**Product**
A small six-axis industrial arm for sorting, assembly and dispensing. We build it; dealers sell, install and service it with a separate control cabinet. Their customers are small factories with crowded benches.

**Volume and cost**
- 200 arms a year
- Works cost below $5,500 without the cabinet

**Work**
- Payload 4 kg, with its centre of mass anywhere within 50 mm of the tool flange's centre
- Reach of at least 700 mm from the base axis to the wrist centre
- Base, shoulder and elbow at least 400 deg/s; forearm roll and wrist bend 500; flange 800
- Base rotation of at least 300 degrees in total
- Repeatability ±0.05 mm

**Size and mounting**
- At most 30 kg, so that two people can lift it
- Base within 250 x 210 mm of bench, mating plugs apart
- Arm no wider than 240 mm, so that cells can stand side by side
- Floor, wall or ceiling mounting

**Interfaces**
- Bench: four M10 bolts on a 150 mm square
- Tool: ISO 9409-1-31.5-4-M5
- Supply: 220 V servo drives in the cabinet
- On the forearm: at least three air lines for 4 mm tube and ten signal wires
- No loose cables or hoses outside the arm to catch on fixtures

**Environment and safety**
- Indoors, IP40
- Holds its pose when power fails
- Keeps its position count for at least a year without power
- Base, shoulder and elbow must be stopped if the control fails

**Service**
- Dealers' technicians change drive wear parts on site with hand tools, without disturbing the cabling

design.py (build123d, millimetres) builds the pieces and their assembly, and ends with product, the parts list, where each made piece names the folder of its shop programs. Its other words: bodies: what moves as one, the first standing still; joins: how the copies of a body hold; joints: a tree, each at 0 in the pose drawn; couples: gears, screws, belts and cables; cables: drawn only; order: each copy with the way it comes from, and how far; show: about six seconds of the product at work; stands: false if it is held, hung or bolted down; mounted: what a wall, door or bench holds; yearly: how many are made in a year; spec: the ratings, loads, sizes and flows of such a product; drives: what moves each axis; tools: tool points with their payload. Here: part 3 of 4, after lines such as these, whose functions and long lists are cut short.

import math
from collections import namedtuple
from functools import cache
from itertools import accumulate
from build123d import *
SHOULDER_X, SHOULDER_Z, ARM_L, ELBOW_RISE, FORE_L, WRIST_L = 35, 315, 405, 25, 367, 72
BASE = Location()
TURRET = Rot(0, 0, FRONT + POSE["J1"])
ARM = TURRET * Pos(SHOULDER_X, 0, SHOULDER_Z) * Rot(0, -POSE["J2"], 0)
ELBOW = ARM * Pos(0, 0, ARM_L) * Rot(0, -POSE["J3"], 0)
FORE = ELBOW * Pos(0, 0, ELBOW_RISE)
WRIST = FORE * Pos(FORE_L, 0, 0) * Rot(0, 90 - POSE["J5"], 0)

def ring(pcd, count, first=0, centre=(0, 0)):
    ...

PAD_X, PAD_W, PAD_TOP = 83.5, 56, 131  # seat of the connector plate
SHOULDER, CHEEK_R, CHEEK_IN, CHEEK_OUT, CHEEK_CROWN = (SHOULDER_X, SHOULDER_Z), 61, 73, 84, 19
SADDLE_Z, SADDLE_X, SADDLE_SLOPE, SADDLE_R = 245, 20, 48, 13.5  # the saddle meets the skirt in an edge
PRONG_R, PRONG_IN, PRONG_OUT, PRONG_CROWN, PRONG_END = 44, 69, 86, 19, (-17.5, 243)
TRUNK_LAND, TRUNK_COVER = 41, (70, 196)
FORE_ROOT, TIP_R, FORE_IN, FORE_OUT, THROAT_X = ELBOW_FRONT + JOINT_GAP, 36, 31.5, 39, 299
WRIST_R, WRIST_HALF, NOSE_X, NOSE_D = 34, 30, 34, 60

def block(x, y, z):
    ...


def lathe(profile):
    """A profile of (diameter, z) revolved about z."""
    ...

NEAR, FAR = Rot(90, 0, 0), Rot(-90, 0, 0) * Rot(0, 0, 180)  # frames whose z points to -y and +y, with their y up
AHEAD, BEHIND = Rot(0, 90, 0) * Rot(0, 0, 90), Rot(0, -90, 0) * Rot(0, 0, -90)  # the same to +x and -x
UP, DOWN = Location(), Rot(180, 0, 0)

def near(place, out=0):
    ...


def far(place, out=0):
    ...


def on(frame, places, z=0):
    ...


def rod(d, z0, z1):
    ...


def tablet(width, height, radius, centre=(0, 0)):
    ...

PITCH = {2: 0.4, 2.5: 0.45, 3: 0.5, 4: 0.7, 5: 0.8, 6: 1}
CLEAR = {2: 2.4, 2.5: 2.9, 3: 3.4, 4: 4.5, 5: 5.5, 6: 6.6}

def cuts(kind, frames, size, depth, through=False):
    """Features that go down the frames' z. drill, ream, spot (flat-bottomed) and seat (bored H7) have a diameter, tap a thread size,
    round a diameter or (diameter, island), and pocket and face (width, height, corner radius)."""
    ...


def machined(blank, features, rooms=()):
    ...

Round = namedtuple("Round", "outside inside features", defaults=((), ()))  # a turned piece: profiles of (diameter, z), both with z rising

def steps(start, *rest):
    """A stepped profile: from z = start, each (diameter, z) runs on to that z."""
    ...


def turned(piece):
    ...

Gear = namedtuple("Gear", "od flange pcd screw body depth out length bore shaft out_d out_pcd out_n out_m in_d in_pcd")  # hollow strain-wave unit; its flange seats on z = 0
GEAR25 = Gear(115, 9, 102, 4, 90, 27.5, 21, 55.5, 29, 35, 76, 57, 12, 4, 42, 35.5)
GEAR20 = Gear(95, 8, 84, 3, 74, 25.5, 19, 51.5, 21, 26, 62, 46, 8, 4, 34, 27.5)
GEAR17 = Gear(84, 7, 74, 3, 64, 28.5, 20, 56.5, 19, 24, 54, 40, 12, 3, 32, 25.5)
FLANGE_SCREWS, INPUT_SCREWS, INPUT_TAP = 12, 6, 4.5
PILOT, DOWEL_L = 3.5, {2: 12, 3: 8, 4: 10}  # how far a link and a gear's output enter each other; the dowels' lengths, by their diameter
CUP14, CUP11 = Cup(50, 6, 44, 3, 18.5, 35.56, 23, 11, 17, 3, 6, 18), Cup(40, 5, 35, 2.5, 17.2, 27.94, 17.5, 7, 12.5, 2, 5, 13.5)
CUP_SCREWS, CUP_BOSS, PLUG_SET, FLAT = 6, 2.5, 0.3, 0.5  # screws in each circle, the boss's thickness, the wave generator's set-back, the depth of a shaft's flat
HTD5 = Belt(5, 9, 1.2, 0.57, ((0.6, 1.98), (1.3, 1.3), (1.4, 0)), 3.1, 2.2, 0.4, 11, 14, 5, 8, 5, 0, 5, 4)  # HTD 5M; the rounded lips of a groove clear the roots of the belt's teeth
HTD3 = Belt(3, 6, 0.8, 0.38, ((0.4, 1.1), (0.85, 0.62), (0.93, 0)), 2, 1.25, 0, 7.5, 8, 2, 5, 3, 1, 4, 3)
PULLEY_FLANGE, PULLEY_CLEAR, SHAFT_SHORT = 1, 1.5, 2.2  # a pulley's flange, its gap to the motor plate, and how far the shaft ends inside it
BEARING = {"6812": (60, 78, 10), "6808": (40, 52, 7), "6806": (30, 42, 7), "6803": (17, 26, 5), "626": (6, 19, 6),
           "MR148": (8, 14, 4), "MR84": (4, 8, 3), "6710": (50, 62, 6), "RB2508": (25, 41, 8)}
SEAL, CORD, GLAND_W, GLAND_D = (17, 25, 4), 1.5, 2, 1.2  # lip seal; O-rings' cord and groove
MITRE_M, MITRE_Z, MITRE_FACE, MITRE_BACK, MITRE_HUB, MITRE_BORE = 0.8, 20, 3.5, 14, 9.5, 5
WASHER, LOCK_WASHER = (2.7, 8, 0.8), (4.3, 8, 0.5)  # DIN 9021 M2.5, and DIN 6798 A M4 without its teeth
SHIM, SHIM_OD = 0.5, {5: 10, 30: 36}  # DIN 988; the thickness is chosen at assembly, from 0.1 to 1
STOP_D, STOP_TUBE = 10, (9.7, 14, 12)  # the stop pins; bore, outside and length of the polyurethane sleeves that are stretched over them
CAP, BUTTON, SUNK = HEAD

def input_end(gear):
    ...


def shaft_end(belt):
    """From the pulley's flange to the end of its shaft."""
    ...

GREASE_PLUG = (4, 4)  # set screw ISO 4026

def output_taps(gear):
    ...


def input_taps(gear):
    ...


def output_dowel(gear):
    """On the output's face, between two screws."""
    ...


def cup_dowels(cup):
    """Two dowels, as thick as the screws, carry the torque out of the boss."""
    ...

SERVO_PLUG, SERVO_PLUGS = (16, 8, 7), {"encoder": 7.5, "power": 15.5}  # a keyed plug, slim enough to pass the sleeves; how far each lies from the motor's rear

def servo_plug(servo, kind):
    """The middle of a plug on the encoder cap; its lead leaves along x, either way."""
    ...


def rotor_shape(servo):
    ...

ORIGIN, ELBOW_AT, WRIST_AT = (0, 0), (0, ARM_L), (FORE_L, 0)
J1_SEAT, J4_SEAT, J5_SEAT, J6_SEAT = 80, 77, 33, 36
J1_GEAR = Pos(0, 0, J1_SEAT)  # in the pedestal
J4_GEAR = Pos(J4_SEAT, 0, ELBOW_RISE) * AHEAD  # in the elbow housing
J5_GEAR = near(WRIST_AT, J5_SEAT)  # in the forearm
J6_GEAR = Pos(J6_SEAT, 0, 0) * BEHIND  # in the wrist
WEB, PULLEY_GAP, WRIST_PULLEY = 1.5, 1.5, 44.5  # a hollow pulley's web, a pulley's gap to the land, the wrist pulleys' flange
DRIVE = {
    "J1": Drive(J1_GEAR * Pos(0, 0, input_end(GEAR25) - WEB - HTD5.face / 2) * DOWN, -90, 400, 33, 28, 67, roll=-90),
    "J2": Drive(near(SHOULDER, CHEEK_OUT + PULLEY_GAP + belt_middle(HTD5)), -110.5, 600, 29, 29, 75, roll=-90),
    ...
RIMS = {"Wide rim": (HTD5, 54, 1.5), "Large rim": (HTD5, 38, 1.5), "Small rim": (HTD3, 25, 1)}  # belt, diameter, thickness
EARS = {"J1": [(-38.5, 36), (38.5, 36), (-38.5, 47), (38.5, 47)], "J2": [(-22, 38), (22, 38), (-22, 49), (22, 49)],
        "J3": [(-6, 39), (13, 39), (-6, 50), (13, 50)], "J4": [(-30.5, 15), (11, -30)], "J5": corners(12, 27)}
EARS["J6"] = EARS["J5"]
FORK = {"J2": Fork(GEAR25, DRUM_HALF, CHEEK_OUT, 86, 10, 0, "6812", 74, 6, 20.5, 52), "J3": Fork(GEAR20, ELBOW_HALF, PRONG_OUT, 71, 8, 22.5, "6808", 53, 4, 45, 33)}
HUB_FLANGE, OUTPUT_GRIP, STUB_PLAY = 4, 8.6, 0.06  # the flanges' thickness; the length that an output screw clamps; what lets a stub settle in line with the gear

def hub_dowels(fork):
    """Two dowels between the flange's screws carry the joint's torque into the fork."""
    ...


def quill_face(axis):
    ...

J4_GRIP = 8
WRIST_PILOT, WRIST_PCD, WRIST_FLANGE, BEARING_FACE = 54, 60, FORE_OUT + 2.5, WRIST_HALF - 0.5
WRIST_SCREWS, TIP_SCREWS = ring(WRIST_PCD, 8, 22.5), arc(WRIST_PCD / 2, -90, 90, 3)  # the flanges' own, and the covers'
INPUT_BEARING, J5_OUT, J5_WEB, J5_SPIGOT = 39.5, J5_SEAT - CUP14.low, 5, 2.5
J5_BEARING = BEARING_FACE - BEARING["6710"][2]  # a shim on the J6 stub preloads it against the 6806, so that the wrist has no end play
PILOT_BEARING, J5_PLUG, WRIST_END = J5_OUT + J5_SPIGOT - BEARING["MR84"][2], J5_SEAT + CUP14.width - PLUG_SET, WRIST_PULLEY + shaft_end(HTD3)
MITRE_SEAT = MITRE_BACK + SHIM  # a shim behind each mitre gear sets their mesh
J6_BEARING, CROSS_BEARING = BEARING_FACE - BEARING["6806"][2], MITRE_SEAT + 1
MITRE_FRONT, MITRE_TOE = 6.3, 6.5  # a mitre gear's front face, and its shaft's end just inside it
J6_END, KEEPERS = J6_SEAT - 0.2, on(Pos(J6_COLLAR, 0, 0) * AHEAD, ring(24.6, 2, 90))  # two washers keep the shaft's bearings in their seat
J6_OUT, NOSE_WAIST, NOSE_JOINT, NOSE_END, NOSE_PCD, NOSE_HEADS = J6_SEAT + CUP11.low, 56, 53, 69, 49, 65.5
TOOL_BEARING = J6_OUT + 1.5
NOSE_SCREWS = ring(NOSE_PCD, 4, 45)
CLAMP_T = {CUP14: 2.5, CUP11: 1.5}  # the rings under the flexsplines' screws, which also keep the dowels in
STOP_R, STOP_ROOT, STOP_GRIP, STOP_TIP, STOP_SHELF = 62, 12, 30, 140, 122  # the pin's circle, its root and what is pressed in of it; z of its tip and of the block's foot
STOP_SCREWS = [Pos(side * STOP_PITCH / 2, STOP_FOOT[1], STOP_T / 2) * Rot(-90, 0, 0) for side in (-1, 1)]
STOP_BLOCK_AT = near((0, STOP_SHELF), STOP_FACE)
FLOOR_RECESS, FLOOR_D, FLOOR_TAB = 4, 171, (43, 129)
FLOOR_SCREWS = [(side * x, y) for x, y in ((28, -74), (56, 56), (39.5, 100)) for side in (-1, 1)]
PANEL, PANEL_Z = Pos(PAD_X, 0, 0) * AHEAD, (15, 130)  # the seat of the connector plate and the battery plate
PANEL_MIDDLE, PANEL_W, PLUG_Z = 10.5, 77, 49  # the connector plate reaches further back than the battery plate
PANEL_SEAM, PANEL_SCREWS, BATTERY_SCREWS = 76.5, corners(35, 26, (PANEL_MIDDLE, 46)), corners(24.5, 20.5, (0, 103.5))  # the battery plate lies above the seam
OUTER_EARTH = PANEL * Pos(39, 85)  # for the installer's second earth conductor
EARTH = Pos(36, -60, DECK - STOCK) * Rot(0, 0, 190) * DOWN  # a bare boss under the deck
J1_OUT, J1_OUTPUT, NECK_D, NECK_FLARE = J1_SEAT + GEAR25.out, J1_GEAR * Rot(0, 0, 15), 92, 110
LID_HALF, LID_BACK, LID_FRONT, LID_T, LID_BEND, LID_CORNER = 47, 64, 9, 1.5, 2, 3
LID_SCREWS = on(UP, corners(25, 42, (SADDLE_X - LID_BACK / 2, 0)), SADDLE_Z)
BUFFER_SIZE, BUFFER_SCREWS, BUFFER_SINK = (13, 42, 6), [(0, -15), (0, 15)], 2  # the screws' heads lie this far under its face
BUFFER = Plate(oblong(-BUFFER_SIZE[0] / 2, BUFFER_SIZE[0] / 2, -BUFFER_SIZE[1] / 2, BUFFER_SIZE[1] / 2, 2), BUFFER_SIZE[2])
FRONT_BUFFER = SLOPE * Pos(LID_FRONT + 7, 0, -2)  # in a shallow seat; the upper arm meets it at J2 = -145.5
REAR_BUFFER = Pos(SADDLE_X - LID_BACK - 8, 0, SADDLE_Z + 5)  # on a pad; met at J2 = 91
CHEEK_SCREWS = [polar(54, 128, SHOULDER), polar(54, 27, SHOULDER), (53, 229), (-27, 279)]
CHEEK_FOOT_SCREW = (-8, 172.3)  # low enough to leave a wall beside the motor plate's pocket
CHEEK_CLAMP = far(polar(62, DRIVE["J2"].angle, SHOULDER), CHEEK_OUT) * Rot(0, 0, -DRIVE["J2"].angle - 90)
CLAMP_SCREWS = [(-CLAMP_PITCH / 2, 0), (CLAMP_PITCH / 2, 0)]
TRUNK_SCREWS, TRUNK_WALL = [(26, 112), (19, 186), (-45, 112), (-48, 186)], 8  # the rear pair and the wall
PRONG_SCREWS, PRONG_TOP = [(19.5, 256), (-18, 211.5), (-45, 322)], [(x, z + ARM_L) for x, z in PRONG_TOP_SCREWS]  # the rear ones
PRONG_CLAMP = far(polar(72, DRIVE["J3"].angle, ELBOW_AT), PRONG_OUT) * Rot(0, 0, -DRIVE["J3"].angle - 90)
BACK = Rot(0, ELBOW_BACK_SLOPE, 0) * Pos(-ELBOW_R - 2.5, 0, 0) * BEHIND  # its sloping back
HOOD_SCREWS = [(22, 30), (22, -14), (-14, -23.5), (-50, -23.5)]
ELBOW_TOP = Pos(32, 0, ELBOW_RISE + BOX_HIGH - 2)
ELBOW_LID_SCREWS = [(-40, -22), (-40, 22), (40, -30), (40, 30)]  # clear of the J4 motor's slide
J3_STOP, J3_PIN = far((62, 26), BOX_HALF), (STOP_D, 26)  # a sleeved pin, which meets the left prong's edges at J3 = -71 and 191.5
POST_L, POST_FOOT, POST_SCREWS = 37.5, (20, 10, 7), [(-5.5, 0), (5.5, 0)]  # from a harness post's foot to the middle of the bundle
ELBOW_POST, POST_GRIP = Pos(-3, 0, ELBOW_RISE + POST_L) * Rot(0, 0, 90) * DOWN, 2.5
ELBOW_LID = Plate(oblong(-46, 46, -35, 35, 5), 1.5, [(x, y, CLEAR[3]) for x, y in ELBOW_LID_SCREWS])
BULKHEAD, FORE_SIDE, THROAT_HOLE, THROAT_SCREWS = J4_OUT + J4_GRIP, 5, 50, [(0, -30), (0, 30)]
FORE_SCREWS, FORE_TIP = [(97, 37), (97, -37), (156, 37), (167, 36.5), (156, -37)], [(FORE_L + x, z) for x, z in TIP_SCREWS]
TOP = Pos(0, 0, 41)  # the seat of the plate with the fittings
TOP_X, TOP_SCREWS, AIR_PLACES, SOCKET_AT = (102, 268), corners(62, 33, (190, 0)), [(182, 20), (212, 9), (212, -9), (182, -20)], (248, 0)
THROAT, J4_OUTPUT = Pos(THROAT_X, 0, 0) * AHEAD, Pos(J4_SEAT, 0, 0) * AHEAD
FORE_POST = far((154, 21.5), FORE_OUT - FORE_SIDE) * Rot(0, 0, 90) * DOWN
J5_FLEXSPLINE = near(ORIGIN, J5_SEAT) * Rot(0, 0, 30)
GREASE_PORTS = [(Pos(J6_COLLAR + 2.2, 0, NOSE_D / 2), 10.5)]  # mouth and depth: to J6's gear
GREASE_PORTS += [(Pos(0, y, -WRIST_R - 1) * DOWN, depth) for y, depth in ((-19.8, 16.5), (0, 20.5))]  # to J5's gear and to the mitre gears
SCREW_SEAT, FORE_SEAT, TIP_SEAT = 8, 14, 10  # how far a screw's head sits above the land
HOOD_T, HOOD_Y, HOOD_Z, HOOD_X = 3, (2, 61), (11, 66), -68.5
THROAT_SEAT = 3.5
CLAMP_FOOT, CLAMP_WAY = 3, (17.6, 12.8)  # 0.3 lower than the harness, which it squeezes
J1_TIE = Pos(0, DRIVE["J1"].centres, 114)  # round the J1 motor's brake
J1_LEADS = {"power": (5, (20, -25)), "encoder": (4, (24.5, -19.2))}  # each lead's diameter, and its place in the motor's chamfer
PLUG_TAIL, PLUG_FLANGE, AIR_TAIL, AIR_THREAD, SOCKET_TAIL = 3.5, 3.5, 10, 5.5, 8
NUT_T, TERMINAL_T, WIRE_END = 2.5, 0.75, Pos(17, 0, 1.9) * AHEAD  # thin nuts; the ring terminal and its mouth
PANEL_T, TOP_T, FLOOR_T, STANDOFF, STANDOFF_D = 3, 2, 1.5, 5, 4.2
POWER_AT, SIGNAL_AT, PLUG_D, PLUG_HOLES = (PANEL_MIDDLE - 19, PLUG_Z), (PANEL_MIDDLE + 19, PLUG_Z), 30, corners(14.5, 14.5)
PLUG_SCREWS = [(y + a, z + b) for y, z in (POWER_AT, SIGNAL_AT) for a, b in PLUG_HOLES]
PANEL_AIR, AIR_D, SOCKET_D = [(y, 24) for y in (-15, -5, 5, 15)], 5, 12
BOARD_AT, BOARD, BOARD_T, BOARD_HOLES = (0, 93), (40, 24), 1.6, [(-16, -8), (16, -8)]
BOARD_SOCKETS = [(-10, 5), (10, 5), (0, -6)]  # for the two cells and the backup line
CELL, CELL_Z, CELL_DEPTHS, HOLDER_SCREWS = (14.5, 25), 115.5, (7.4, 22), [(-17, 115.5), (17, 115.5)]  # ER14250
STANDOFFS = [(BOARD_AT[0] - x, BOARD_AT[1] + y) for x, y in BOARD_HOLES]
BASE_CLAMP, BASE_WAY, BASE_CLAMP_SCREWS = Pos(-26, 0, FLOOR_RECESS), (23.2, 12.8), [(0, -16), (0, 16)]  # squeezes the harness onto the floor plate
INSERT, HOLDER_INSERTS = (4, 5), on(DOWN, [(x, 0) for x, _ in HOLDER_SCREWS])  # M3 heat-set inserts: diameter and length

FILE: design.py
def make_base_clamp():
    with BuildPart() as clamp:
        with BuildSketch(Plane.YZ):
            RectangleRounded(BASE_WAY[0] + 18, 2 * BASE_WAY[1] + 8, 6)
            RectangleRounded(BASE_WAY[0], 2 * BASE_WAY[1], 1.5, mode=Mode.SUBTRACT)
            Rectangle(60, 30, align=(Align.CENTER, Align.MAX), mode=Mode.SUBTRACT)
        extrude(amount=4, both=True)
    return machined(clamp.part, cuts("drill", on(DOWN, BASE_CLAMP_SCREWS), INSERT[0], INSERT[1] + 1))


def make_backup_board():
    with BuildPart() as board:
        extrude(tablet(*BOARD, 1), BOARD_T)
        with Locations(BOARD_HOLES):
            Hole(1.6)
    return board.part


def make_receptacle(key):
    """A flanged round receptacle: its shell with the key at that angle, the insert, and the room that the mating plug enters."""
    with BuildPart() as plug:
        extrude(tablet(37, 37, 4), PLUG_FLANGE)
        add(lathe([(0, -PLUG_TAIL), (PLUG_D, -PLUG_TAIL), (PLUG_D, 8), (PLUG_D - 3, 8), (PLUG_D - 3, 1), (0, 1)]))
        add(rod(PLUG_D - 3, 1, 8), mode=Mode.SUBTRACT)
        add(Rot(0, 0, key) * block((-1, 1), (PLUG_D / 2 - 2.6, PLUG_D / 2 - 1), (1, 7)))
        with Locations(PLUG_HOLES):
            Hole(CLEAR[3] / 2)
    return plug.part


def make_air_fitting():
    with BuildPart() as fitting:
        with BuildSketch():
            RegularPolygon(4, 6, major_radius=False, rotation=30)
        extrude(amount=3)
        add(lathe([(0, -AIR_TAIL), (1.9, -AIR_TAIL), (2.5, -7.5), (2, -7.5), (2, -AIR_THREAD), (AIR_D, -AIR_THREAD),
                   (AIR_D, 0), (7.6, 0), (7.6, 5), (6, 5), (6, 5.6), (7.6, 5.6), (7.6, 6.5), (0, 6.5)]))
        add([rod(4.1, 0.5, 7), rod(1.3, -AIR_TAIL, 1)], mode=Mode.SUBTRACT)
    return fitting.part


def make_user_socket():
    with BuildPart() as socket:
        with BuildSketch():
            RegularPolygon(8.5, 6, major_radius=False)
        extrude(amount=3.5)
        add([rod(SOCKET_D, -SOCKET_TAIL, 0), rod(14.5, 0, 12)])
        add(lathe([(8.2, 4), (11, 4), (11, 12), (8.2, 12)]), mode=Mode.SUBTRACT)
    return socket.part


def thin_nut(d, across):
    with BuildPart() as nut:
        with BuildSketch():
            RegularPolygon(across / 2, 6, major_radius=False)
            Circle(d / 2, mode=Mode.SUBTRACT)
        extrude(amount=NUT_T)
    return nut.part


def make_socket_nut():
    return thin_nut(SOCKET_D, 15)


def make_lock_nut():
    return thin_nut(AIR_D, 8)


def make_standoff():
    return turned(Round(steps(0, (STANDOFF_D, STANDOFF + PANEL_T)), steps(0, (3, STANDOFF + PANEL_T))))


def make_insert():
    return turned(Round(steps(-INSERT[1], (INSERT[0], 0)), steps(-INSERT[1], (3, 0))))


def make_cell():
    return turned(Round(steps(0, (CELL[0], CELL[1] - 1), (5, CELL[1]))))


def make_earth_terminal():
    with BuildPart() as terminal:
        add([rod(8, 0, TERMINAL_T), block((0, 8), (-1.4, 1.4), (0, TERMINAL_T)), WIRE_END * rod(4.9, 0, -10)])
        add([rod(4.3, 0, TERMINAL_T), WIRE_END * rod(3.8, 0, -5)], mode=Mode.SUBTRACT)
    return terminal.part


# ---------------------------------------------------------------- bill of pieces
CREAM, SLATE, BLACK = "#e6e6d4 paint", "#2e313c paint", "#141416 paint"
CAST, BAR, SHAFTING, NYLON = "aluminium A356", "aluminium 7075-T6", "alloy steel 42CrMo4", "PA12"  # the castings go to the heat treater for T6 before they are machined
MADE = [
    (CAST, SLATE, ["Pedestal"]),
    (CAST, CREAM, ["Turret", "Upper arm", "Elbow housing", "Forearm", "Wrist body"]),
    (NYLON, CREAM, [f"{side} {limb} cover" for limb in ("cheek", "arm", "prong", "forearm") for side in ("Right", "Left")] + ["Motor hood", "Throat cap"]),
    (NYLON, "white plastic", ["Cable clamp", "Base clamp", "Harness post", "Cell holder"]),
    (BAR, "aluminium", ["J2 hub", "J3 hub", "J2 stub", "J3 stub", "J5 sleeve", "J5 cover", "J6 stub", "Pulley 5M 22", "Pulley 5M 28", "Pulley 5M 29", "Pulley 5M 32",
                        "Pulley 3M 24", "Pulley 3M 30", "Hollow pulley 5M 33", "Hollow pulley 3M 38", *RIMS]),
    (BAR, "aluminium", ["Cross spacer", "J1 sleeve", "J4 sleeve", "J1 motor plate", "J2 motor plate", "J3 motor plate", "J4 motor plate", "Wrist motor plate"]),
    (BAR, BLACK, ["Nose", "Nose cap"]),
    (SHAFTING, "steel", ["J2 quill", "J3 quill", "J5 shaft", "Cross shaft", "J6 shaft", "Flange ring"]),
    (SHAFTING, "blackened steel", ["Tool flange", "Stop pin"]),
    ("wear steel 450 HB", "blackened steel", ["Stop block"]),
    ("mild steel S235", "zinc steel", ["Connector plate", "Battery plate", "Floor plate"]),
    ("structural steel S355", "zinc steel", ["J5 ring", "J6 ring"]),
    ("aluminium 5052-H32", "aluminium", ["Top plate", "Elbow lid"]),
    ("aluminium 5052-H32", CREAM, ["Saddle lid"]),
    ("rubber NBR", "#e6e6d4 rubber", ["Buffer"]),
    ("FR4", "green", ["Backup board"]),
]
PIECES = {name: {"folder": name.lower().replace(" ", "_"), "material": material, "finish": finish} for material, finish, names in MADE for name in names}
PLACES, BODIES, JOINS, SCREWS, UNITS = {}, {"pedestal": []}, [], {}, {}
REDUCER = {"J1": (GEAR25, 80, 82), "J2": (GEAR25, 80, 82), "J3": (GEAR20, 50, 33), "J4": (GEAR17, 50, 16), "J5": (CUP14, 50, 7), "J6": (CUP11, 50, 3.5)}  # unit, ratio, N m
SERIES = {"J1": "high-torque ", "J2": "high-torque oil-filled ", "J3": "high-torque ", "J5": "high-torque "}
UNIT_SIZE = {GEAR25: (25, 1428, 420, 200), GEAR20: (20, 938, 276, 120), GEAR17: (17, 680, 200, 120), CUP14: (14, 42, 14, 34), CUP11: (11, 22, 8, 20)}  # size, and the grams of its three parts
SERVO_GRAMS = {600: 1800, 400: 1400, 200: 1050, 100: 550, 50: 420}


def point(frame):
    return [round(v, 4) for v in frame.position]


def way(frame):
    return [round(v, 6) for v in frame.z_axis.direction]


def thread(top, d, length, male=False, pitch=None):
    return {"male": male, "d": d, "pitch": pitch or PITCH[d], "from": point(top), "to": point(top * Pos(0, 0, -length))}


def tapped(features):
    return [thread(cut.at, cut.size, cut.depth) for cut in features]


def buy(name, bought, material, finish, **more):
    PIECES[name] = {"bought": bought, "material": material, "finish": finish, **more}
    return name


def put(name, body, *places):
    """Enters copies of a piece on a body, and gives their names."""
    names = [f"{name}-{len(PLACES.get(name, ())) + k + 1}" for k in range(len(places))]
    PLACES.setdefault(name, []).extend(places)
    BODIES.setdefault(body, []).extend(names)
    return names


def join(copies, onto, kind):
    JOINS.extend([copy, onto, kind] for copy in copies)
    return copies

def step(copies, frame=None, travel=0):
    """The copies come down the frame's z."""
    return [{"put": copies, "from": way(frame), "travel": travel} if frame else {"put": copies}]


def group(name, steps, frame, travel):
    return [{"group": name, "steps": steps}] + step(["@" + name], frame, travel)


def screws(standard, m, length, body, heads):
    # All but the covers' and the earth's screws go in with thread locker, which isn't listed as a join
    name = f"{ {CAP: 'Cap', BUTTON: 'Button', SUNK: 'Countersunk'}[standard] } screw M{m}x{length}"
    PIECES[name], SCREWS[name] = {"bought": f"{standard} M{m}x{length}", "finish": "blackened steel"}, (standard, m, length)
    return step(put(name, body, *heads), heads[0], length + 2)


def washer_screws(body, faces):
    washer = buy("Washer", "washer DIN 9021 M2.5, {} x {} x {}".format(*WASHER), "steel", "zinc steel")
    return step(put(washer, body, *faces), faces[0], 10) + screws(CAP, 2.5, 5, body, [at * Pos(0, 0, WASHER[2]) for at in faces])


def earth_screw(body, seat, lugs=()):
    """Serrated washers bite through the casting's oxide, and lock the screw."""
    washer = buy("Lock washer", "serrated lock washer DIN 6798 A M4, {} x {} x {}".format(*LOCK_WASHER), "spring steel", "zinc steel")
    path, high = {"path": [[0, 0, -20], [-8, 8, 0], [0, 0, -70]]}, LOCK_WASHER[2] + TERMINAL_T * bool(lugs)
    return (step(put(washer, body, seat), seat, 10) + [{"put": put(lug, body, seat * Pos(0, 0, LOCK_WASHER[2])), **path} for lug in lugs]
            + step(put(washer, body, seat * Pos(0, 0, high)), seat, 10) + screws(CAP, 4, 8, body, [seat * Pos(0, 0, high + LOCK_WASHER[2])]))


def dowels(d, body, ends, piece):
    """Pressed down the frames' z, until their ends lie on them."""
    name = buy(f"Dowel {d}x{DOWEL_L[d]}", f"hardened dowel pin {d} m6 x {DOWEL_L[d]}, steel, ISO 8734", "bearing steel 100Cr6", "steel")
    return step(join(put(name, body, *ends), piece, "press"), ends[0], DOWEL_L[d] + 2)


def output_pin(axis, body, gear_frame, piece):
    gear = REDUCER[axis][0]
    return dowels(gear.out_m, body, [gear_frame * output_dowel(gear) * Pos(0, 0, DOWEL_L[gear.out_m] / 2) * DOWN], piece)


def cup_pins(cup, body, frame, piece):
    return dowels(cup.boss_screw, body, on(frame, cup_dowels(cup), CUP_BOSS - cup.low - 0.2 - DOWEL_L[cup.boss_screw]), piece)


def shim(bore, body, frame, side, travel):
    name = buy(f"Shim {bore}", f"shim ring {bore} x {SHIM_OD[bore]} x {SHIM}, steel, DIN 988", "steel", "steel")
    return step(put(name, body, frame), side, travel)


def stop_sleeve(body, frame, pin):
    name = buy("Stop sleeve", "polyurethane buffer sleeve, 95 Shore A, bore {}, {} across, {} long".format(*STOP_TUBE), "TPE", "black rubber")
    return step(join(put(name, body, frame), pin, "press"), frame, STOP_TUBE[2] + 2)


def inserts(body, frames, piece):
    PIECES["Insert"] = {"bought": f"INSERT M3x{INSERT[1]}"}
    return step(join(put("Insert", body, *frames), piece, "press"), frames[0], INSERT[1] + 2)


def harness_post(body, frame, path):
    post = put("Harness post", body, frame)
    bench = step(post) + inserts(body, [frame * at for at in on(DOWN, POST_SCREWS)], post[0])
    return [{"group": f"{body} post", "steps": bench}, {"put": [f"@{body} post"], "path": [point(Rot(*frame.orientation) * Pos(move)) for move in path]}]


def bearing(name, frame, outer_body, inner_body, seat=None, shaft=None, travel=20):
    """Pressed into its seat or onto its shaft; the frame's z points the way that it comes from."""
    bore, od, width = BEARING[name]
    kind = f"crossed roller bearing {name}UU" if name.startswith("R") else f"ball bearing {name}-2RS"
    rings = [put(buy(f"{name} {ring} ring", f"{kind}, sealed, {bore} x {od} x {width}", "bearing steel 100Cr6", "steel"), body, frame)[0]
             for ring, body in (("outer", outer_body), ("inner", inner_body))]
    join(rings[:1] if seat else rings[1:], seat or shaft, "press")
    return step(rings, frame, travel)


def o_ring(bore, body, seat):
    PIECES[f"O-ring {bore}"] = {"bought": f"ORING {bore}x{CORD}"}
    return step(put(f"O-ring {bore}", body, seat * Pos(0, 0, -GLAND_D / 2)), seat, 30)


def reducer(axis, part, body, frame, **more):
    unit, ratio, torque = REDUCER[axis]
    size, *grams = UNIT_SIZE[unit]
    kind, parts = ("hollow unit", ("gear housing", "gear output", "gear input")) if isinstance(unit,
        Gear) else ("cup set with dowel holes and D-bored plain wave generator,", ("circular spline", "flexspline", "wave generator"))
    bought = f"strain wave reducer, {SERIES.get(axis, '')}{kind} size {size}, {ratio} to 1, {torque} N m"
    return put(buy(f"{axis} {parts[part]}", bought, "steel", "steel", grams=grams[part], **more), body, frame)


def hollow_unit(axis, housing, output, shaft):
    """Each of housing and output is (body, frame); shaft is the input's frame."""
    gear = REDUCER[axis][0]
    return reducer(axis, 0, *housing) + reducer(axis, 1, *output, threads=tapped(output_taps(gear))) + reducer(axis,
        2, f"{axis} input", shaft, threads=tapped(input_taps(gear)))


def flange_screws(axis, body, frame):
    gear = REDUCER[axis][0]
    return screws(CAP, gear.screw, 16 if gear.screw == 4 else 14, body, on(frame, ring(gear.pcd, FLANGE_SCREWS, 15), gear.flange))


def output_screws(axis, body, frame, grip):
    gear = REDUCER[axis][0]
    return screws(CAP, gear.out_m, 14 if gear.out_m == 4 else 12, body, on(frame, ring(gear.out_pcd, gear.out_n), gear.out + grip))


def keyed_pulley(axis, teeth, body, frame):
    belt = DRIVE[axis].belt
    key = buy(f"Key {belt.key}x{belt.key_l}", f"parallel key DIN6885 A {belt.key} x {belt.key} x {belt.key_l}", "steel C45", "steel")
    wheel = put(f"Pulley {belt.pitch}M {teeth}", body, frame)
    UNITS[body] = wheel[0]
    return step(put(key, body, frame * Pos(0, 0, shaft_end(belt) / 2)), frame * AHEAD, 4) + step(wheel, frame, 14)


def rim_disc(axis, body, frame, wide=False):
    belt = DRIVE[axis].belt
    end, name = frame * Pos(0, 0, PULLEY_FLANGE + belt.face), "Small rim" if belt is HTD3 else "Wide rim" if wide else "Large rim"
    return step(put(name, body, end), end, 6) + screws(SUNK, belt.screw, 12 if belt is HTD5 else 8, body, [end * Pos(0, 0, RIMS[name][2])])


def motor(axis, body, link, plate, side, travel):
    """The servo is screwed to its plate and given its pulley on the bench, and then comes in from side."""
    drive, turning = DRIVE[axis], f"{axis} rotor"
    servo, mount = drive.servo, link * drive.mount
    part = lambda name, share, finish, **more: buy(f"{servo.watts} W {name}",
                                                   f"AC servo motor {servo.watts} W 220 V, 3000 rpm (6500 at most), {servo.frame} frame, short keyed shaft, 24 V brake, absolute encoder", "steel", finish, grams=round(share * SERVO_GRAMS[servo.watts]), **more)
    fixed = [put(part(*p), body, link * drive.case)[0] for p in (("stator", 0.54, "black paint"), ("brake", 0.2, "steel"), ("encoder", 0.06, "black plastic"))]
    rotor = put(part("rotor", 0.2, "steel", threads=tapped(rotor_shape(servo).features[-1:])), turning, link * drive.rotor)
    UNITS[f"{axis} motor"] = [fixed[0], rotor[0]]
    bench = (step(fixed + rotor) + step(put(plate, body, mount), mount, 25)
             + screws(CAP, servo.screw, servo.flange + drive.belt.plate, body, [at * DOWN for at in on(mount, ring(servo.pcd, 4, 45), -servo.flange)])
             + keyed_pulley(axis, drive.driver, turning, link * drive.pulley))
    return group(f"{axis} motor", bench, mount * side, travel)


def plate_screws(axis, body, link, tensioned=False):
    """Two screws hold the plate loosely while the belt goes on. It is then drawn along its slots with a spring gauge, to 150 N on a 5M belt
    and 40 N on a 3M (60 N on J4's), and the other two go in and all four are tightened."""
    belt, ears = DRIVE[axis].belt, EARS[axis][2:] if tensioned else EARS[axis][:2]
    return screws(BUTTON, belt.plate_screw, 2 * belt.plate, body, on(link * DRIVE[axis].mount, ears, belt.plate))


def belt_on(axis, body, link):
    drive = DRIVE[axis]
    belt = drive.belt
    name = buy(f"{axis} belt", f"timing belt HTD {belt.pitch}M, {belt.width} wide, endless, {drive.teeth * belt.pitch} long, {drive.teeth} teeth",
               "rubber CR", "black rubber")
    return step(put(name, body, link * drive.frame), link * drive.frame, belt.face + 2)


def hollow_input(axis, link):
    """The pulley on the input of J1 or J4."""
    drive, gear, body = DRIVE[axis], REDUCER[axis][0], f"{axis} input"
    frame, top = link * drive.hollow, WEB + drive.belt.face
    wheel = put(f"Hollow pulley {drive.belt.pitch}M {drive.driven}", body, frame)
    UNITS[body] = wheel[0]
    return step(wheel, frame, 10) + screws(*((CAP, 3, 16) if drive.belt is HTD5 else (BUTTON, 3, 12)), body, on(frame, ring(gear.in_pcd, INPUT_SCREWS), top))


def input_frame(axis, link):
    return link * DRIVE[axis].hollow * DOWN * Pos(0, 0, -input_end(REDUCER[axis][0]))


def shaft_frame(axis, link, flange):
    """On the link's middle plane."""
    return link * DRIVE[axis].wheel * Pos(0, 0, -flange)


def drum_gear(axis, body, link, casting, fork_body, fork_link, place):
    """The gear and the opposite bearing in the drum of J2 or J3."""
    fork = FORK[axis]
    out = fork.out - fork.gear.out
    seat, shaft = link * near(ORIGIN, out), shaft_frame(axis, fork_link, fork.land + PULLEY_GAP) * Pos(0, 0, out)
    return (o_ring(fork.gear.body, body, seat)
            + step(hollow_unit(axis, (body, seat), (fork_body, fork_link * near(place, out)), shaft), seat, 60) + flange_screws(axis, body, seat)
            + bearing(fork.bearing, link * far(ORIGIN, fork.out - 1 - BEARING[fork.bearing][2]), body, fork_body, casting))


def hang(axis, body, link, place, casting):
    """Hub, quill and stub pin the drum in its fork; then the pulley goes on."""
    fork, turning, hub = FORK[axis], f"{axis} input", f"{axis} hub-1"
    gear, right, left = fork.gear, link * near(place), link * far(place)
    shaft, seat = shaft_frame(axis, link, fork.land + PULLEY_GAP), fork.land - BEARING["6803"][2]
    seal = buy("Lip seal", "radial shaft seal {} x {} x {}".format(*SEAL), "rubber NBR", "black rubber")
    output = right * Pos(0, 0, fork.out - gear.out)
    bench = (step(put(f"{axis} hub", body, right)) + step(join(put(seal, body, right * Pos(0, 0, seat - 1 - SEAL[2])), hub, "press"), left, 15)
             + output_pin(axis, body, output, hub))
    return (dowels(4, body, on(right, hub_dowels(fork), fork.land - DOWEL_L[4]), casting)
            + group(f"{axis} hub", bench, right, 30) + output_screws(axis, body, output, OUTPUT_GRIP)
            + screws(BUTTON, 4, 10, body, on(right, ring(fork.pcd, fork.count, fork.turn), fork.land))
            + step(put(f"{axis} quill", turning, shaft), left, 200)
            + screws(CAP, 3, 8, turning, on(shaft * Pos(0, 0, quill_face(axis) - HUB_FLANGE) * DOWN, ring(gear.in_pcd, INPUT_SCREWS)))
            + bearing("6803", right * Pos(0, 0, seat), body, turning, shaft=f"{axis} quill-1")
            + step(put(f"{axis} stub", body, left), left, 30) + screws(BUTTON, 4, 10, body, on(left, ring(fork.stub_pcd, fork.stub_count, fork.stub_turn), fork.land))
            + keyed_pulley(axis, DRIVE[axis].driven, turning, link * DRIVE[axis].wheel))


def close_belt(axis, body, link):
    return (belt_on(axis, body, link) + plate_screws(axis, body, link, tensioned=True)
            + rim_disc(axis, f"{axis} input" if axis != "J6" else "cross shaft", link * DRIVE[axis].wheel, wide=True)
            + rim_disc(axis, f"{axis} rotor", link * DRIVE[axis].pulley))


def covers(limb, body, link, land, *rows):
    """Both covers of a limb; each row is (thread, length on the right, on the left, seat, places)."""
    steps = []
    for k, (name, side) in enumerate((("Right", near), ("Left", far))):
        steps += step(put(f"{name} {limb} cover", body, link), link * side(ORIGIN), 30)
        for m, *length, seat, places in rows:
            steps += screws(CAP, m, length[k], body, [link * side(p, land + seat) for p in places])
    return steps


def fittings(body, frames, thickness):
    name = buy("Air fitting", "push-in bulkhead fitting M5, 4 mm tube, with a tail for 3 x 2 hose, 10 bar", "brass C360", "nickel", threads=[thread(UP, AIR_D, AIR_THREAD, True)])
    PIECES["Lock nut"] = {"bought": f"ISO4035 M{AIR_D}"}
    nuts = [at * Pos(0, 0, -thickness) * Rot(0, 0, 30) * DOWN for at in frames]
    return step(put(name, body, *frames), frames[0], AIR_TAIL + 2) + step(put("Lock nut", body, *nuts), nuts[0], AIR_TAIL)


# ---------------------------------------------------------------- order of assembly
def pedestal_steps():
    """J1's two leads are plugged and tied to their motor on the bench; once it is in, their ends are fed down through the deck's slot."""
    body = "pedestal"
    gear = step(hollow_unit("J1", (body, J1_GEAR), ("turret", TURRET * J1_OUTPUT), input_frame("J1", BASE))) + hollow_input("J1", BASE)
    drive, tie = motor("J1", body, BASE, "J1 motor plate", UP, 170), buy("Motor tie", "cable tie 3.6 x 300, nylon, 180 N", "PA6", "white plastic", flexible=True)
    drive[0]["steps"] += [{"put": join(put(tie, body, J1_TIE), "400 W brake-1", "tie"), "in_place": "tied"}]
    return (step(put("Pedestal", body, BASE)) + o_ring(GEAR25.body, body, J1_GEAR) + group("J1 gear", gear, UP, 140) + flange_screws("J1", body, J1_GEAR)
            + step(put("Stop block", body, STOP_BLOCK_AT), UP, 50) + screws(CAP, 6, 25, body, [STOP_BLOCK_AT * at for at in STOP_SCREWS])
            + drive + plate_screws("J1", body, BASE)
            + belt_on("J1", body, BASE) + plate_screws("J1", body, BASE, tensioned=True) + rim_disc("J1", "J1 rotor", DRIVE["J1"].pulley, wide=True))


def turret_steps():
    body, gear, pin = "turret", TURRET * J1_OUTPUT, TURRET * Pos(-STOP_R, 0, 0)
    bench = (step(put("Turret", body, TURRET)) + output_pin("J1", body, gear, "Turret-1") + step(join(put("Stop pin", body, pin), "Turret-1", "press"), DOWN, 100)
             + stop_sleeve(body, pin * Pos(0, 0, STOP_TIP + STOP_TUBE[2]) * DOWN, "Stop pin-1"))
    buffers = [s for at in (TURRET * FRONT_BUFFER, TURRET * REAR_BUFFER)
               for s in step(put("Buffer", body, at), at, 20) + screws(SUNK, 3, 10, body, on(at, BUFFER_SCREWS, BUFFER.thickness - BUFFER_SINK))]
    return (group("turret", bench, UP, 80) + output_screws("J1", body, gear, OUTPUT_GRIP) + step(join(put("J1 sleeve", body, gear), "Turret-1", "press"), UP, 240)
            + motor("J2", body, TURRET, "J2 motor plate", UP, 140) + plate_screws("J2", body, TURRET)
            + step(put("Saddle lid", body, TURRET), TURRET * Rot(0, SADDLE_SLOPE / 2, 0), 160)
            + screws(BUTTON, 3, 6, body, [TURRET * at * Pos(0, 0, LID_T) for at in LID_SCREWS]) + buffers)


def arm_steps():
    body = "upper arm"
    bench = step(put("Upper arm", body, ARM)) + drum_gear("J2", body, ARM, "Upper arm-1", "turret", TURRET, SHOULDER)
    return (group("upper arm", bench, ARM, 140) + hang("J2", "turret", TURRET, SHOULDER, "Turret-1") + close_belt("J2", "turret", TURRET)
            + motor("J3", body, ARM, "J3 motor plate", UP, 110) + plate_screws("J3", body, ARM))


def elbow_steps():
    """The J4 belt is hung on the gear's pulley before the motor comes in; through the window above it, it is tensioned before the motor's screws are tightened."""
    body, seat, mount, pin = "elbow", ELBOW * J4_GEAR, ELBOW * DRIVE["J4"].mount, ELBOW * J3_STOP
    gear = step(hollow_unit("J4", (body, seat), ("forearm", FORE * J4_OUTPUT), input_frame("J4", ELBOW))) + hollow_input("J4", ELBOW)
    belt = {"put": belt_on("J4", body, ELBOW)[0]["put"], "path": [point(Rot(*ELBOW.orientation) * Pos(move)) for move in ((-12, 0, 0), (0, 4, 0), (-100, 0, 0))]}
    drive = motor("J4", body, ELBOW, "J4 motor plate", DOWN, 120)
    drive[0]["steps"] += rim_disc("J4", "J4 rotor", ELBOW * DRIVE["J4"].pulley)
    PIECES["Elbow stop pin"] = {"bought": "ISO2338 {}x{}".format(*J3_PIN)}
    stop = (step(join(put("Elbow stop pin", body, pin * Pos(0, 0, STOP_TUBE[2] + 2 - J3_PIN[1])), "Elbow housing-1", "press"), pin, 20)
            + stop_sleeve(body, pin * Pos(0, 0, 2), "Elbow stop pin-1"))
    bench = (step(put("Elbow housing", body, ELBOW)) + stop + o_ring(GEAR17.body, body, seat) + group("J4 gear", gear, seat, 70) + flange_screws("J4", body, seat)
             + [belt] + drive + screws(CAP, 3, 8, body, [at * DOWN for at in on(mount, EARS["J4"])])
             + harness_post(body, ELBOW * ELBOW_POST, ((0, 0, 1), (0, 17, 0), (0, 0, -60)))
             + screws(BUTTON, 3, 8, body, [at * DOWN for at in on(ELBOW * ELBOW_POST, POST_SCREWS, -POST_GRIP)])
             + step(put("Motor hood", body, ELBOW), ELBOW * BEHIND, 50) + screws(BUTTON, 3, 8, body, on(ELBOW * BACK, HOOD_SCREWS, HOOD_T))
             + drum_gear("J3", body, ELBOW, "Elbow housing-1", "upper arm", ARM, ELBOW_AT))
    return group("elbow", bench, ARM, 120) + hang("J3", "upper arm", ARM, ELBOW_AT, "Upper arm-1") + close_belt("J3", "upper arm", ARM)


def forearm_steps():
    body, gear, throat, post = "forearm", FORE * J4_OUTPUT, FORE * THROAT, FORE * FORE_POST
    bench = step(put("Forearm", body, FORE)) + output_pin("J4", body, gear, "Forearm-1")
    return (group("forearm", bench, gear, 30) + output_screws("J4", body, gear, J4_GRIP)
            + step(join(put("J4 sleeve", body, gear), "Forearm-1", "press"), gear, 390)
            + harness_post(body, post, ((0, 0, 14), (-45, 0, 0))) + screws(CAP, 3, 10, body, [at * DOWN for at in on(post, POST_SCREWS, -FORE_SIDE)])
            + step(put("Throat cap", body, throat), throat, 110) + screws(CAP, 3, 8, body, on(throat, THROAT_SCREWS, THROAT_SEAT)))


CROSS = shaft_frame("J6", FORE, WRIST_PULLEY)
CROSS_TURN = ((WRIST * FAR).inverse() * CROSS).x_axis.direction.get_signed_angle(Vector(1, 0, 0))
PINION = WRIST * AHEAD * Rot(0, 0, 180 / MITRE_Z - CROSS_TURN)  # a tooth stands in the cross gear's gap
MITRE = buy("Mitre gear", f"mitre gear, module {MITRE_M}, {MITRE_Z} teeth, hardened, D-bore {MITRE_BORE}", "steel C45", "steel")


def wrist_steps():
    body, front, cup, j5 = "wrist", WRIST * AHEAD, WRIST * J6_GEAR, WRIST * J5_FLEXSPLINE
    boss = lambda frame, unit: frame * Pos(0, 0, CUP_BOSS - unit.low)
    shaft = (step(put("J6 shaft", "J6 input", PINION))
             + [s for k in (1, 0) for s in step(bearing("626", front * Pos(0, 0, MITRE_SEAT + k * BEARING["626"][2]), body, "J6 input", "Wrist body-1")[0]["put"],
                                                front * DOWN, 25)]
             + shim(MITRE_BORE, "J6 input", PINION * Pos(0, 0, MITRE_BACK), front * DOWN, 12)
             + step(put(MITRE, "J6 input", PINION), front * DOWN, 12) + washer_screws("J6 input", [PINION * Pos(0, 0, MITRE_FRONT) * DOWN]))
    plug = (washer_screws(body, [WRIST * at for at in KEEPERS]) + step(reducer("J6", 2, "J6 input", PINION * Pos(0, 0, J6_SEAT) * DOWN), front, 10)
            + washer_screws("J6 input", [PINION * Pos(0, 0, J6_SEAT)]))
    nose = (step(put("Nose cap", body, front)) + step(bearing("RB2508", front * Pos(0, 0, TOOL_BEARING), body, "flange", "Nose cap-1")[0]["put"], cup, 15)
            + step(put("Tool flange", "flange", front), front, 25)
            + step(put("Flange ring", "flange", front), cup, 10) + cup_pins(CUP11, "flange", cup, "Flange ring-1")
            + step(reducer("J6", 1, "flange", cup), cup, 10) + step(put("J6 ring", "flange", boss(cup, CUP11)), cup, 25)
            + screws(CAP, CUP11.boss_screw, 16, "flange", on(boss(cup, CUP11), ring(CUP11.boss_pcd, CUP_SCREWS), CLAMP_T[CUP11]))
            + step(put("Nose", body, front), cup, 30) + step(reducer("J6", 0, body, cup), cup, 10)
            + screws(CAP, CUP11.screw, 10, body, on(cup, ring(CUP11.pcd, CUP_SCREWS), CUP11.width)))
    PIECES["Grease plug"] = {"bought": "ISO4026 M{}x{}".format(*GREASE_PLUG), "finish": "blackened steel"}
    plugs = [s for at, _ in GREASE_PORTS for s in step(put("Grease plug", body, WRIST * at * Pos(0, 0, -1)), WRIST * at, 10)]
    bench = (step(put("Wrist body", body, WRIST)) + cup_pins(CUP14, body, j5, "Wrist body-1") + plugs
             + bearing("MR84", WRIST * near(ORIGIN, PILOT_BEARING), body, "J5 input", "Wrist body-1")
             + bearing("6710", WRIST * near(ORIGIN, J5_BEARING), body, "forearm", "Wrist body-1")
             + bearing("6806", WRIST * far(ORIGIN, J6_BEARING), body, "forearm", "Wrist body-1")
             + group("J6 shaft", shaft, front, 35) + plug + o_ring(CUP11.od, body, front * Pos(0, 0, NOSE_X))
             + group("nose", nose, front, 15) + screws(CAP, 3, 40, body, on(front, NOSE_SCREWS, NOSE_HEADS)))
    right, left, j5_shaft = FORE * near(WRIST_AT), FORE * far(WRIST_AT), shaft_frame("J5", FORE, WRIST_PULLEY)
    generator = step(put("J5 shaft", "J5 input", j5_shaft)) + step(join(reducer("J5", 2, "J5 input", j5_shaft * Pos(0, 0, J5_SEAT)), "J5 shaft-1", "glue"), left, 30)  # on its flat, with retaining compound
    j5_cover = step(put("J5 cover", "forearm", right)) + step(bearing("MR148", right * Pos(0, 0, INPUT_BEARING), "forearm", "J5 input", "J5 cover-1")[0]["put"], left, 8)
    stub = (step(put("J6 stub", "forearm", left)) + step(bearing("MR148", left * Pos(0, 0, CROSS_BEARING), "forearm", "cross shaft", "J6 stub-1")[0]["put"], right, 8)
            + step(put("Cross spacer", "cross shaft", CROSS), left, 30) + bearing("MR148", left * Pos(0, 0, INPUT_BEARING), "forearm", "cross shaft", "J6 stub-1")
            + step(put("Cross shaft", "cross shaft", CROSS), right, 50) + shim(MITRE_BORE, "cross shaft", CROSS * Pos(0, 0, MITRE_BACK), right, 12)
            + step(put(MITRE, "cross shaft", CROSS), right, 12) + washer_screws("cross shaft", [CROSS * Pos(0, 0, MITRE_FRONT) * DOWN])
            + shim(BEARING["6806"][0], "forearm", left * Pos(0, 0, BEARING_FACE), right, 30))
    return (group("wrist", bench, FORE * AHEAD, 80) + step(put("J5 sleeve", "forearm", right), right, 20)
            + screws(CAP, 2.5, 8, "forearm", on(right, WRIST_SCREWS, WRIST_FLANGE))
            + step(reducer("J5", 1, body, j5), right, 30) + step(put("J5 ring", body, boss(j5, CUP14)), right, 30)
            + screws(CAP, CUP14.boss_screw, 10, body, on(boss(j5, CUP14), ring(CUP14.boss_pcd, CUP_SCREWS), CLAMP_T[CUP14]))
            + step(reducer("J5", 0, "forearm", FORE * J5_GEAR), right, 12) + group("J5 generator", generator, right, 32) + group("J5 cover", j5_cover, right, 15)
            + screws(CAP, CUP14.screw, 14, "forearm", on(right, ring(CUP14.pcd, CUP_SCREWS), WRIST_FLANGE))
            + group("J6 stub", stub, left, 40) + screws(CAP, 2.5, 8, "forearm", on(left, WRIST_SCREWS, WRIST_FLANGE))
            + [s for axis, turning in (("J5", "J5 input"), ("J6", "cross shaft")) for s in keyed_pulley(axis, DRIVE[axis].driven, turning, FORE * DRIVE[axis].wheel)
               + motor(axis, "forearm", FORE, "Wrist motor plate", UP, 90) + plate_screws(axis, "forearm", FORE) + close_belt(axis, "forearm", FORE)])


def base_steps():
    """The harness is made and tested on the bench, and drawn in from the base, plugs first; the contacts of J1's leads join it in the receptacles.
    Then come the earth, the floor with its clamp, and the two plates."""
    body, inward, outside, floor = "pedestal", PANEL * Rot(0, 180, 0), PANEL * Pos(0, 0, PANEL_T), Pos(0, 0, FLOOR_RECESS - FLOOR_T)
    board, holder = inward * Pos(*BOARD_AT, STANDOFF), inward * Pos(0, CELL_Z)
    PIECES["Standoff"] = {"bought": f"STANDOFF M3x{STANDOFF + PANEL_T}"}
    cell = buy("Backup cell", "lithium cell ER14250 3.6 V 1.2 Ah, with lead and plug", "steel", "purple plastic", grams=10)
    power = buy("Base connector", "circular power receptacle, flange 37, keyed: 42 crimp contacts 7.5 A 500 V, and a 23 A earth that mates first", "zinc", "nickel", grams=45)
    signal = buy("Signal connector", "circular signal receptacle, flange 37, keyed, screened shell: 55 crimp contacts 3 A 60 V", "zinc", "nickel", grams=45)
    terminal = buy("Earth terminal", "bare tubular cable lug for 2.5 mm2, 4.3 hole", "copper", "tin", grams=0.8)
    clamp = [{"group": "base clamp", "steps": step(put("Base clamp", body, BASE_CLAMP)) + inserts(body, on(BASE_CLAMP * DOWN, BASE_CLAMP_SCREWS), "Base clamp-1")},
             {"put": ["@base clamp"], "path": [[0, 0, 2], [78, 0, 0], [0, 0, 20], [60, 0, 0]]}]
    panel = (step(put("Connector plate", body, PANEL)) + step(put(power, body, outside * Pos(*POWER_AT)) + put(signal, body, outside * Pos(*SIGNAL_AT)), PANEL, 16)
             + screws(BUTTON, 3, 6, body, on(outside, PLUG_SCREWS, PLUG_FLANGE))
             + fittings(body, on(outside, PANEL_AIR), PANEL_T))
    cells = (step(put("Cell holder", body, holder)) + inserts(body, [holder * at for at in HOLDER_INSERTS], "Cell holder-1")
             + [s for depth in CELL_DEPTHS[::-1] for s in step(put(cell, body, holder * Pos(-CELL[1] / 2, 0, depth) * AHEAD), PANEL, 32)])
    battery = (step(put("Battery plate", body, PANEL))
               + step(join(put("Standoff", body, *[at * DOWN for at in on(outside, STANDOFFS)]), "Battery plate-1", "press"), PANEL, 12)
               + step(put("Backup board", body, board), inward, 10) + screws(BUTTON, 3, 6, body, on(board, BOARD_HOLES, BOARD_T))
               + group("cells", cells, inward, 10) + screws(BUTTON, 3, 8, body, on(outside, HOLDER_SCREWS)))
    return (earth_screw(body, EARTH, [terminal]) + earth_screw(body, OUTER_EARTH)
            + step(put("Floor plate", body, floor), DOWN, 10) + screws(BUTTON, 4, 8, body, [at * DOWN for at in on(floor, FLOOR_SCREWS)])
            + clamp + screws(BUTTON, 3, 6, body, on(BASE_CLAMP * DOWN, BASE_CLAMP_SCREWS, FLOOR_T))
            + group("connector plate", panel, PANEL, 20) + screws(BUTTON, 3, 8, body, on(outside, PANEL_SCREWS))
            + group("battery plate", battery, PANEL, 45) + screws(BUTTON, 3, 8, body, on(outside, BATTERY_SCREWS)))


def closing_steps():
    """The harness's upper clamps and ties, the plate at its end, and the covers."""
    top, elbow_top = FORE * TOP, ELBOW * ELBOW_TOP
    socket = buy("User socket", "signal socket for user lines, 12 contacts, 30 V 1.5 A, M12x1 shank",
                 "brass C360", "nickel", grams=14, threads=[thread(UP, SOCKET_D, SOCKET_TAIL, True, 1)])
    nut = buy("Socket nut", "panel nut M12x1", "brass C360", "nickel", threads=[thread(Pos(0, 0, NUT_T), SOCKET_D, NUT_T, pitch=1)])
    plate = (step(put("Top plate", "forearm", top)) + fittings("forearm", on(top, AIR_PLACES, TOP_T), TOP_T)
             + step(put(socket, "forearm", top * Pos(*SOCKET_AT, TOP_T)), top, 12)
             + step(put(nut, "forearm", top * Pos(*SOCKET_AT, -NUT_T)), top * DOWN, 8))
    clamps = [s for body, at in (("turret", TURRET * CHEEK_CLAMP), ("upper arm", ARM * PRONG_CLAMP))
              for s in step(put("Cable clamp", body, at), at, 20) + screws(BUTTON, 3, 8, body, on(at, CLAMP_SCREWS, CLAMP_FOOT))]
    tie = buy("Cable tie", "cable tie 3.6 x 140, nylon, 180 N", "PA6", "white plastic", flexible=True)
    ties = [{"put": join(put(tie, body, at), f"Harness post-{k + 1}", "tie"), "in_place": "tied"}
            for k, (body, at) in enumerate((("elbow", ELBOW * ELBOW_POST), ("forearm", FORE * FORE_POST)))]
    return (clamps + ties + group("top plate", plate, top, 20) + screws(BUTTON, 3, 6, "forearm", on(top, TOP_SCREWS, TOP_T))
            + step(put("Elbow lid", "elbow", elbow_top), elbow_top, 10) + screws(BUTTON, 3, 6, "elbow", on(elbow_top, ELBOW_LID_SCREWS, ELBOW_LID.thickness))
            + covers("arm", "upper arm", ARM, TRUNK_LAND, (4, 16, 16, SCREW_SEAT, TRUNK_SCREWS))
            + covers("cheek", "turret", TURRET, CHEEK_OUT, (4, 16, 16, SCREW_SEAT, CHEEK_SCREWS + [CHEEK_FOOT_SCREW]))
            + covers("prong", "upper arm", ARM, PRONG_OUT, (4, 16, 16, SCREW_SEAT, PRONG_SCREWS), (4, 20, 16, SCREW_SEAT, PRONG_TOP))
            + covers("forearm", "forearm", FORE, FORE_OUT, (3, 20, 20, FORE_SEAT, FORE_SCREWS), (3, 16, 16, TIP_SEAT, FORE_TIP)))


ORDER = pedestal_steps() + turret_steps() + arm_steps() + elbow_steps() + forearm_steps() + wrist_steps() + base_steps() + closing_steps()


# ---------------------------------------------------------------- harness
BEND = 3.3  # bend radius in diameters
LINK = {"pedestal": BASE, "turret": TURRET, "upper arm": ARM, "elbow": ELBOW, "forearm": FORE}
PLUG_REAR = PAD_X + PANEL_T - PLUG_TAIL
# The lines lie in three layers: encoder cables, power cables, and the user cable between four air tubes.
Lane = namedtuple("Lane", "d finish flat round", defaults=(None,))  # its place (across, layer) where the harness lies flat, and where it is round, through J4
ORANGE, GREEN, BLUE = "orange rubber", "green rubber", "blue plastic"

POWER = {"J2": Lane(5, ORANGE, (-11.8, 0)), "J3": Lane(5, ORANGE, (-6.7, 0)), "J4": Lane(4, ORANGE, (-2.1, 0)),
         "J5": Lane(4, ORANGE, (2, 0), (-2.1, -1)), "J6": Lane(4, ORANGE, (6.1, 0), (2.1, -1))}
ENCODER = {"J2": Lane(4, GREEN, (-10.3, -4.5)), "J3": Lane(4, GREEN, (-6.2, -4.5)), "J4": Lane(4, GREEN, (-2.1, -4.5)),
           "J5": Lane(4, GREEN, (2, -4.5), (-2.1, -5.1)), "J6": Lane(4, GREEN, (6.1, -4.5), (2.1, -5.1))}
USER = Lane(4.5, "black rubber", (0, 4.3), (0, 2.7))
AIR = [Lane(3, BLUE, (side * flat, 4.3), (side * y, z)) for side in (1, -1) for flat, y, z in ((7, 5.4, 1.3), (3.9, 3.3, 4.9))]
LAID, WIDE = 6.6, 2.9  # the middle layer's height over a land; how far J2's lines move the harness's middle
Way = namedtuple("Way", "body at face lay")  # a corner of the harness; face is where the tubes' layer looks as it arrives


def land_run(body, axis, place, land, start):
    """Up the far land of a fork, under its clamp, and in along the joint's axis."""
    frame = far(place, land + LAID) * Rot(0, 0, -DRIVE[axis].angle - 90)
    outward, upward = frame.z_axis.direction, frame.y_axis.direction
    return [Way(body, (frame * Pos(0, -start)).position, outward - upward, "flat"), Way(body, frame.position, outward, "flat")]


# Loops under the deck, in the harness, J1's leads and the earth lead, let the connector plate come 100 mm out.
# Clamps and ties hold the harness on both sides of J1 to J4; between them its lines lie loose and greased, and only twist.
ON_FLOOR = [(x, y, FLOOR_RECESS + LAID) for x, y in ((-55, -37), (-55, 0), (0, 0))]
TO_J2 = [Way("pedestal", at, (0, 0, -1), "wide") for at in [(60, 0, 36), (22, -52, 36), (-40, -52, 13), *ON_FLOOR]] + [Way("turret", (0, 0, 130), (0, 1, 0), "wide")]
TO_J3 = TO_J2 + [Way("turret", (-8, 47, 177), (0, 1, -1), "flat"), *land_run("turret", "J2", SHOULDER, CHEEK_OUT, 104), Way("upper arm", (0, 19, 0), (0, 0, 1), "flat")]
TO_J4 = TO_J3 + [Way("upper arm", (-16, 19, 201), (0, 1, 0), "flat"), *land_run("upper arm", "J3", ELBOW_AT, PRONG_OUT, 134), Way("elbow", (0, 42, 0), (0, 0, 1), "flat")]
POST_AT = (FORE_POST * Pos(0, 0, POST_L)).position
TO_WRIST = TO_J4 + [Way("elbow", (-30, 42, 6), (0, 0, 1), "round"), Way("elbow", (-28, 0, ELBOW_RISE), (0, 0, 1), "round"),
                    Way("forearm", (BULKHEAD + 11, 0, 0), (0, 0, 1), "round"), Way("forearm", POST_AT - (12, 0, 0), (0, 0, 1), "round"),
                    Way("forearm", POST_AT + (11, 0, 0), (0, 0, 1), "round")]


def along(body, *places):
    return [(body, (LINK[body] * Pos(place)).position) for place in places]


def follow(lane, ways, start):
    """The lane's corners, from its place (y, z) on the connector plate to the last of the ways; each lies on the mitre between two straights."""
    middles, corners_ = [along(way.body, way.at)[0][1] for way in TO_WRIST], []
    heading = [(b - a).normalized() for a, b in zip(middles, middles[1:])]
    for way, middle, before, after in zip(ways, middles, heading[:1] + heading, heading + heading[-1:]):
        across, layer = lane.round if way.lay == "round" else (lane.flat[0] + WIDE * (way.lay == "wide"), lane.flat[1])
        side = before.cross((Rot(*LINK[way.body].orientation) * Pos(way.face)).position).normalized()
        offset, mitre = side * across + side.cross(before) * layer, before + after
        corners_.append((way.body, middle + offset - before * (offset.dot(mitre) / before.dot(mitre))))
    tail = PAD_X + PANEL_T - AIR_TAIL if lane in AIR else PLUG_REAR
    return along("pedestal", (tail, *start), (ways[0].at[0] + lane.flat[0] / 2, *start)) + corners_[1:]


def cable(d, finish, bends):
    """Each bend is a body and a corner that it carries; every corner is rounded to the bend radius."""
    heading = [(b[1] - a[1]).normalized() for a, b in zip(bends, bends[1:])]
    through = [(*bends[0], heading[0])]
    for (body, at), before, after in zip(bends[1:], heading, heading[1:]):
        turn, inward = math.radians(before.get_angle(after)), (after - before * before.dot(after))
        start, count = at - before * BEND * d * math.tan(turn / 2), math.ceil(turn / 0.55)
        for a in (turn * k / count for k in range(count + 1)) if turn > 0.1 else ():
            through.append((body, start + (before * math.sin(a) + inward.normalized() * (1 - math.cos(a))) * BEND * d, before * math.cos(a) + inward.normalized() * math.sin(a)))
        if turn <= 0.1:
            through.append((body, at, (before + after).normalized()))
    through.append((*bends[-1], heading[-1]))
    return {"d": d, "finish": finish, "through": [[body, [round(v, 2) for v in at], [round(v, 3) for v in to]] for body, at, to in through]}


def at_plug(axis, kind, length):
    """A corner that far before a motor's plug, and the plug's mouth; a negative length takes the lead out of its other end."""
    plug, mouth = DRIVE[axis].case * servo_plug(DRIVE[axis].servo, kind), math.copysign(SERVO_PLUG[0] / 2, length)
    return [(plug * Pos(mouth + way_out, 0, 0)).position for way_out in (length, 0)]


def motor_cable(axis, kind, ways, body, corners_, length):
    lane, y, z = (POWER[axis], POWER_AT[0], PLUG_Z - 5.5) if kind == "power" else (ENCODER[axis], SIGNAL_AT[0], PLUG_Z + 3)
    start = (y - lane.flat[0] - WIDE, z)
    return cable(lane.d, lane.finish, follow(lane, ways, start) + along(body, *corners_, *at_plug(axis, kind, length)))


def air_tube(lane, inlet, outlet):
    """Over the motors it runs on and turns back, so that the top plate can be lifted."""
    (x, y), inner = outlet, abs(lane.flat[0]) < 5
    out, turn, back = [math.copysign(v, y) for v in ((3.9, 30, 30) if inner else (7, 26.9, 26.9))]
    front, high = 284 if inner else 280, 23
    loop = [(190, out, high + 1), (front, out, high), (front, turn, high), (x + 26, back, high), (x, y, high), (x, y, TOP.position.Z + TOP_T - AIR_TAIL)]
    return cable(lane.d, lane.finish, follow(lane, TO_WRIST, inlet) + along("forearm", *loop))


def base_lead(d, finish, *places):
    return cable(d, finish, along("pedestal", *places))


def at_tie(kind, *heights):
    """Corners of a J1 lead, plumb under and over its place in the tie."""
    return [(J1_TIE * Pos(*J1_LEADS[kind][1], height)).position for height in heights]


CELL_END, CELL_X, BOARD_X = CELL[1] / 2, [PAD_X - depth for depth in CELL_DEPTHS], PAD_X - STANDOFF - BOARD_T
*CELL_PLUGS, LINE_PLUG = [(BOARD_AT[0] - x, BOARD_AT[1] + y) for x, y in (BOARD_SOCKETS[1], BOARD_SOCKETS[0], BOARD_SOCKETS[2])]
CABLES = [
    base_lead(J1_LEADS["power"][0], ORANGE, (PLUG_REAR, -3, 55), (66, -3, 55), (66, -22, 47), (66, -53, 28), (29, -39, 65), (64, 0, 63), (61, 22, 86),
              *at_tie("power", -13, 4), *at_plug("J1", "power", -17)),
    base_lead(J1_LEADS["encoder"][0], GREEN, (PLUG_REAR, 28, 57), (68, 28, 57), (59, 12, 55), (58, -15, 55), (81, -19, 72), (65, 24, 87),
              *at_tie("encoder", -13, 4), (31, 69, 134), *at_plug("J1", "encoder", -13.5)),
    motor_cable("J2", "power", TO_J2, "turret", [(27, 10, 154)], 20),
    motor_cable("J2", "encoder", TO_J2, "turret", [(11, 10, 158)], 16),
    motor_cable("J3", "power", TO_J3, "upper arm", [(8, 8, 70)], 110),
    motor_cable("J3", "encoder", TO_J3, "upper arm", [(2, 4, 70)], 90),
    motor_cable("J4", "power", TO_J4, "elbow", [(2, 14, -2), (-32, 14, 0)], 14),
    motor_cable("J4", "encoder", TO_J4, "elbow", [(2, 9, -7), (-36, 9, -3)], 19),
    *[motor_cable(axis, kind, TO_WRIST, "forearm", [], 15.5) for axis in ("J5", "J6") for kind in ("power", "encoder")],
    cable(USER.d, USER.finish, follow(USER, TO_WRIST, (SIGNAL_AT[0] - 7, PLUG_Z - 8))
          + along("forearm", (205, 0, 20), (*SOCKET_AT, 20), (*SOCKET_AT, TOP.position.Z + TOP_T - SOCKET_TAIL))),
    *[air_tube(lane, PANEL_AIR[inlet], AIR_PLACES[outlet]) for lane, inlet, outlet in zip(AIR, (0, 1, 3, 2), (2, 3, 1, 0))],
    base_lead(2.5, "red plastic", (PLUG_REAR, 22, 57), (74, 22, 57), (74, 6, 73), (66, -8, 76), (63, -11, 94), (58, -44, 95), (39, -38, 98), (55, -2, 94),
              (BOARD_X, *LINE_PLUG)),  # its loop lets the battery plate come out
    base_lead(3.6, "green plastic", (PLUG_REAR, -13, 55), (70, -13, 55), (43, -30, 53), (1, -42, 42), (-46, -52, 35), (-38, -67, 58),
              *[(EARTH * Pos(0, 0, LOCK_WASHER[2]) * WIRE_END * Pos(0, 0, length)).position for length in (12, -4)]),
    *[base_lead(1.5, "red plastic", (x, -CELL_END, CELL_Z), (x, -CELL_END - 7.5, CELL_Z), (x - 13 + 12 * k, -CELL_END - 7.5, z), (BOARD_X - 13, y, z), (BOARD_X, y, z))
      for k, (x, (y, z)) in enumerate(zip(CELL_X, CELL_PLUGS))],
]


# ---------------------------------------------------------------- joints and drives
AXES = {"J1": ("pedestal", "turret", J1_GEAR), "J2": ("turret", "upper arm", ARM * NEAR), "J3": ("upper arm", "elbow", ELBOW * NEAR),
        "J4": ("elbow", "forearm", ELBOW * J4_GEAR), "J5": ("forearm", "wrist", WRIST * NEAR), "J6": ("wrist", "flange", WRIST * Pos(TOOL_BEARING, 0, 0) * AHEAD)}
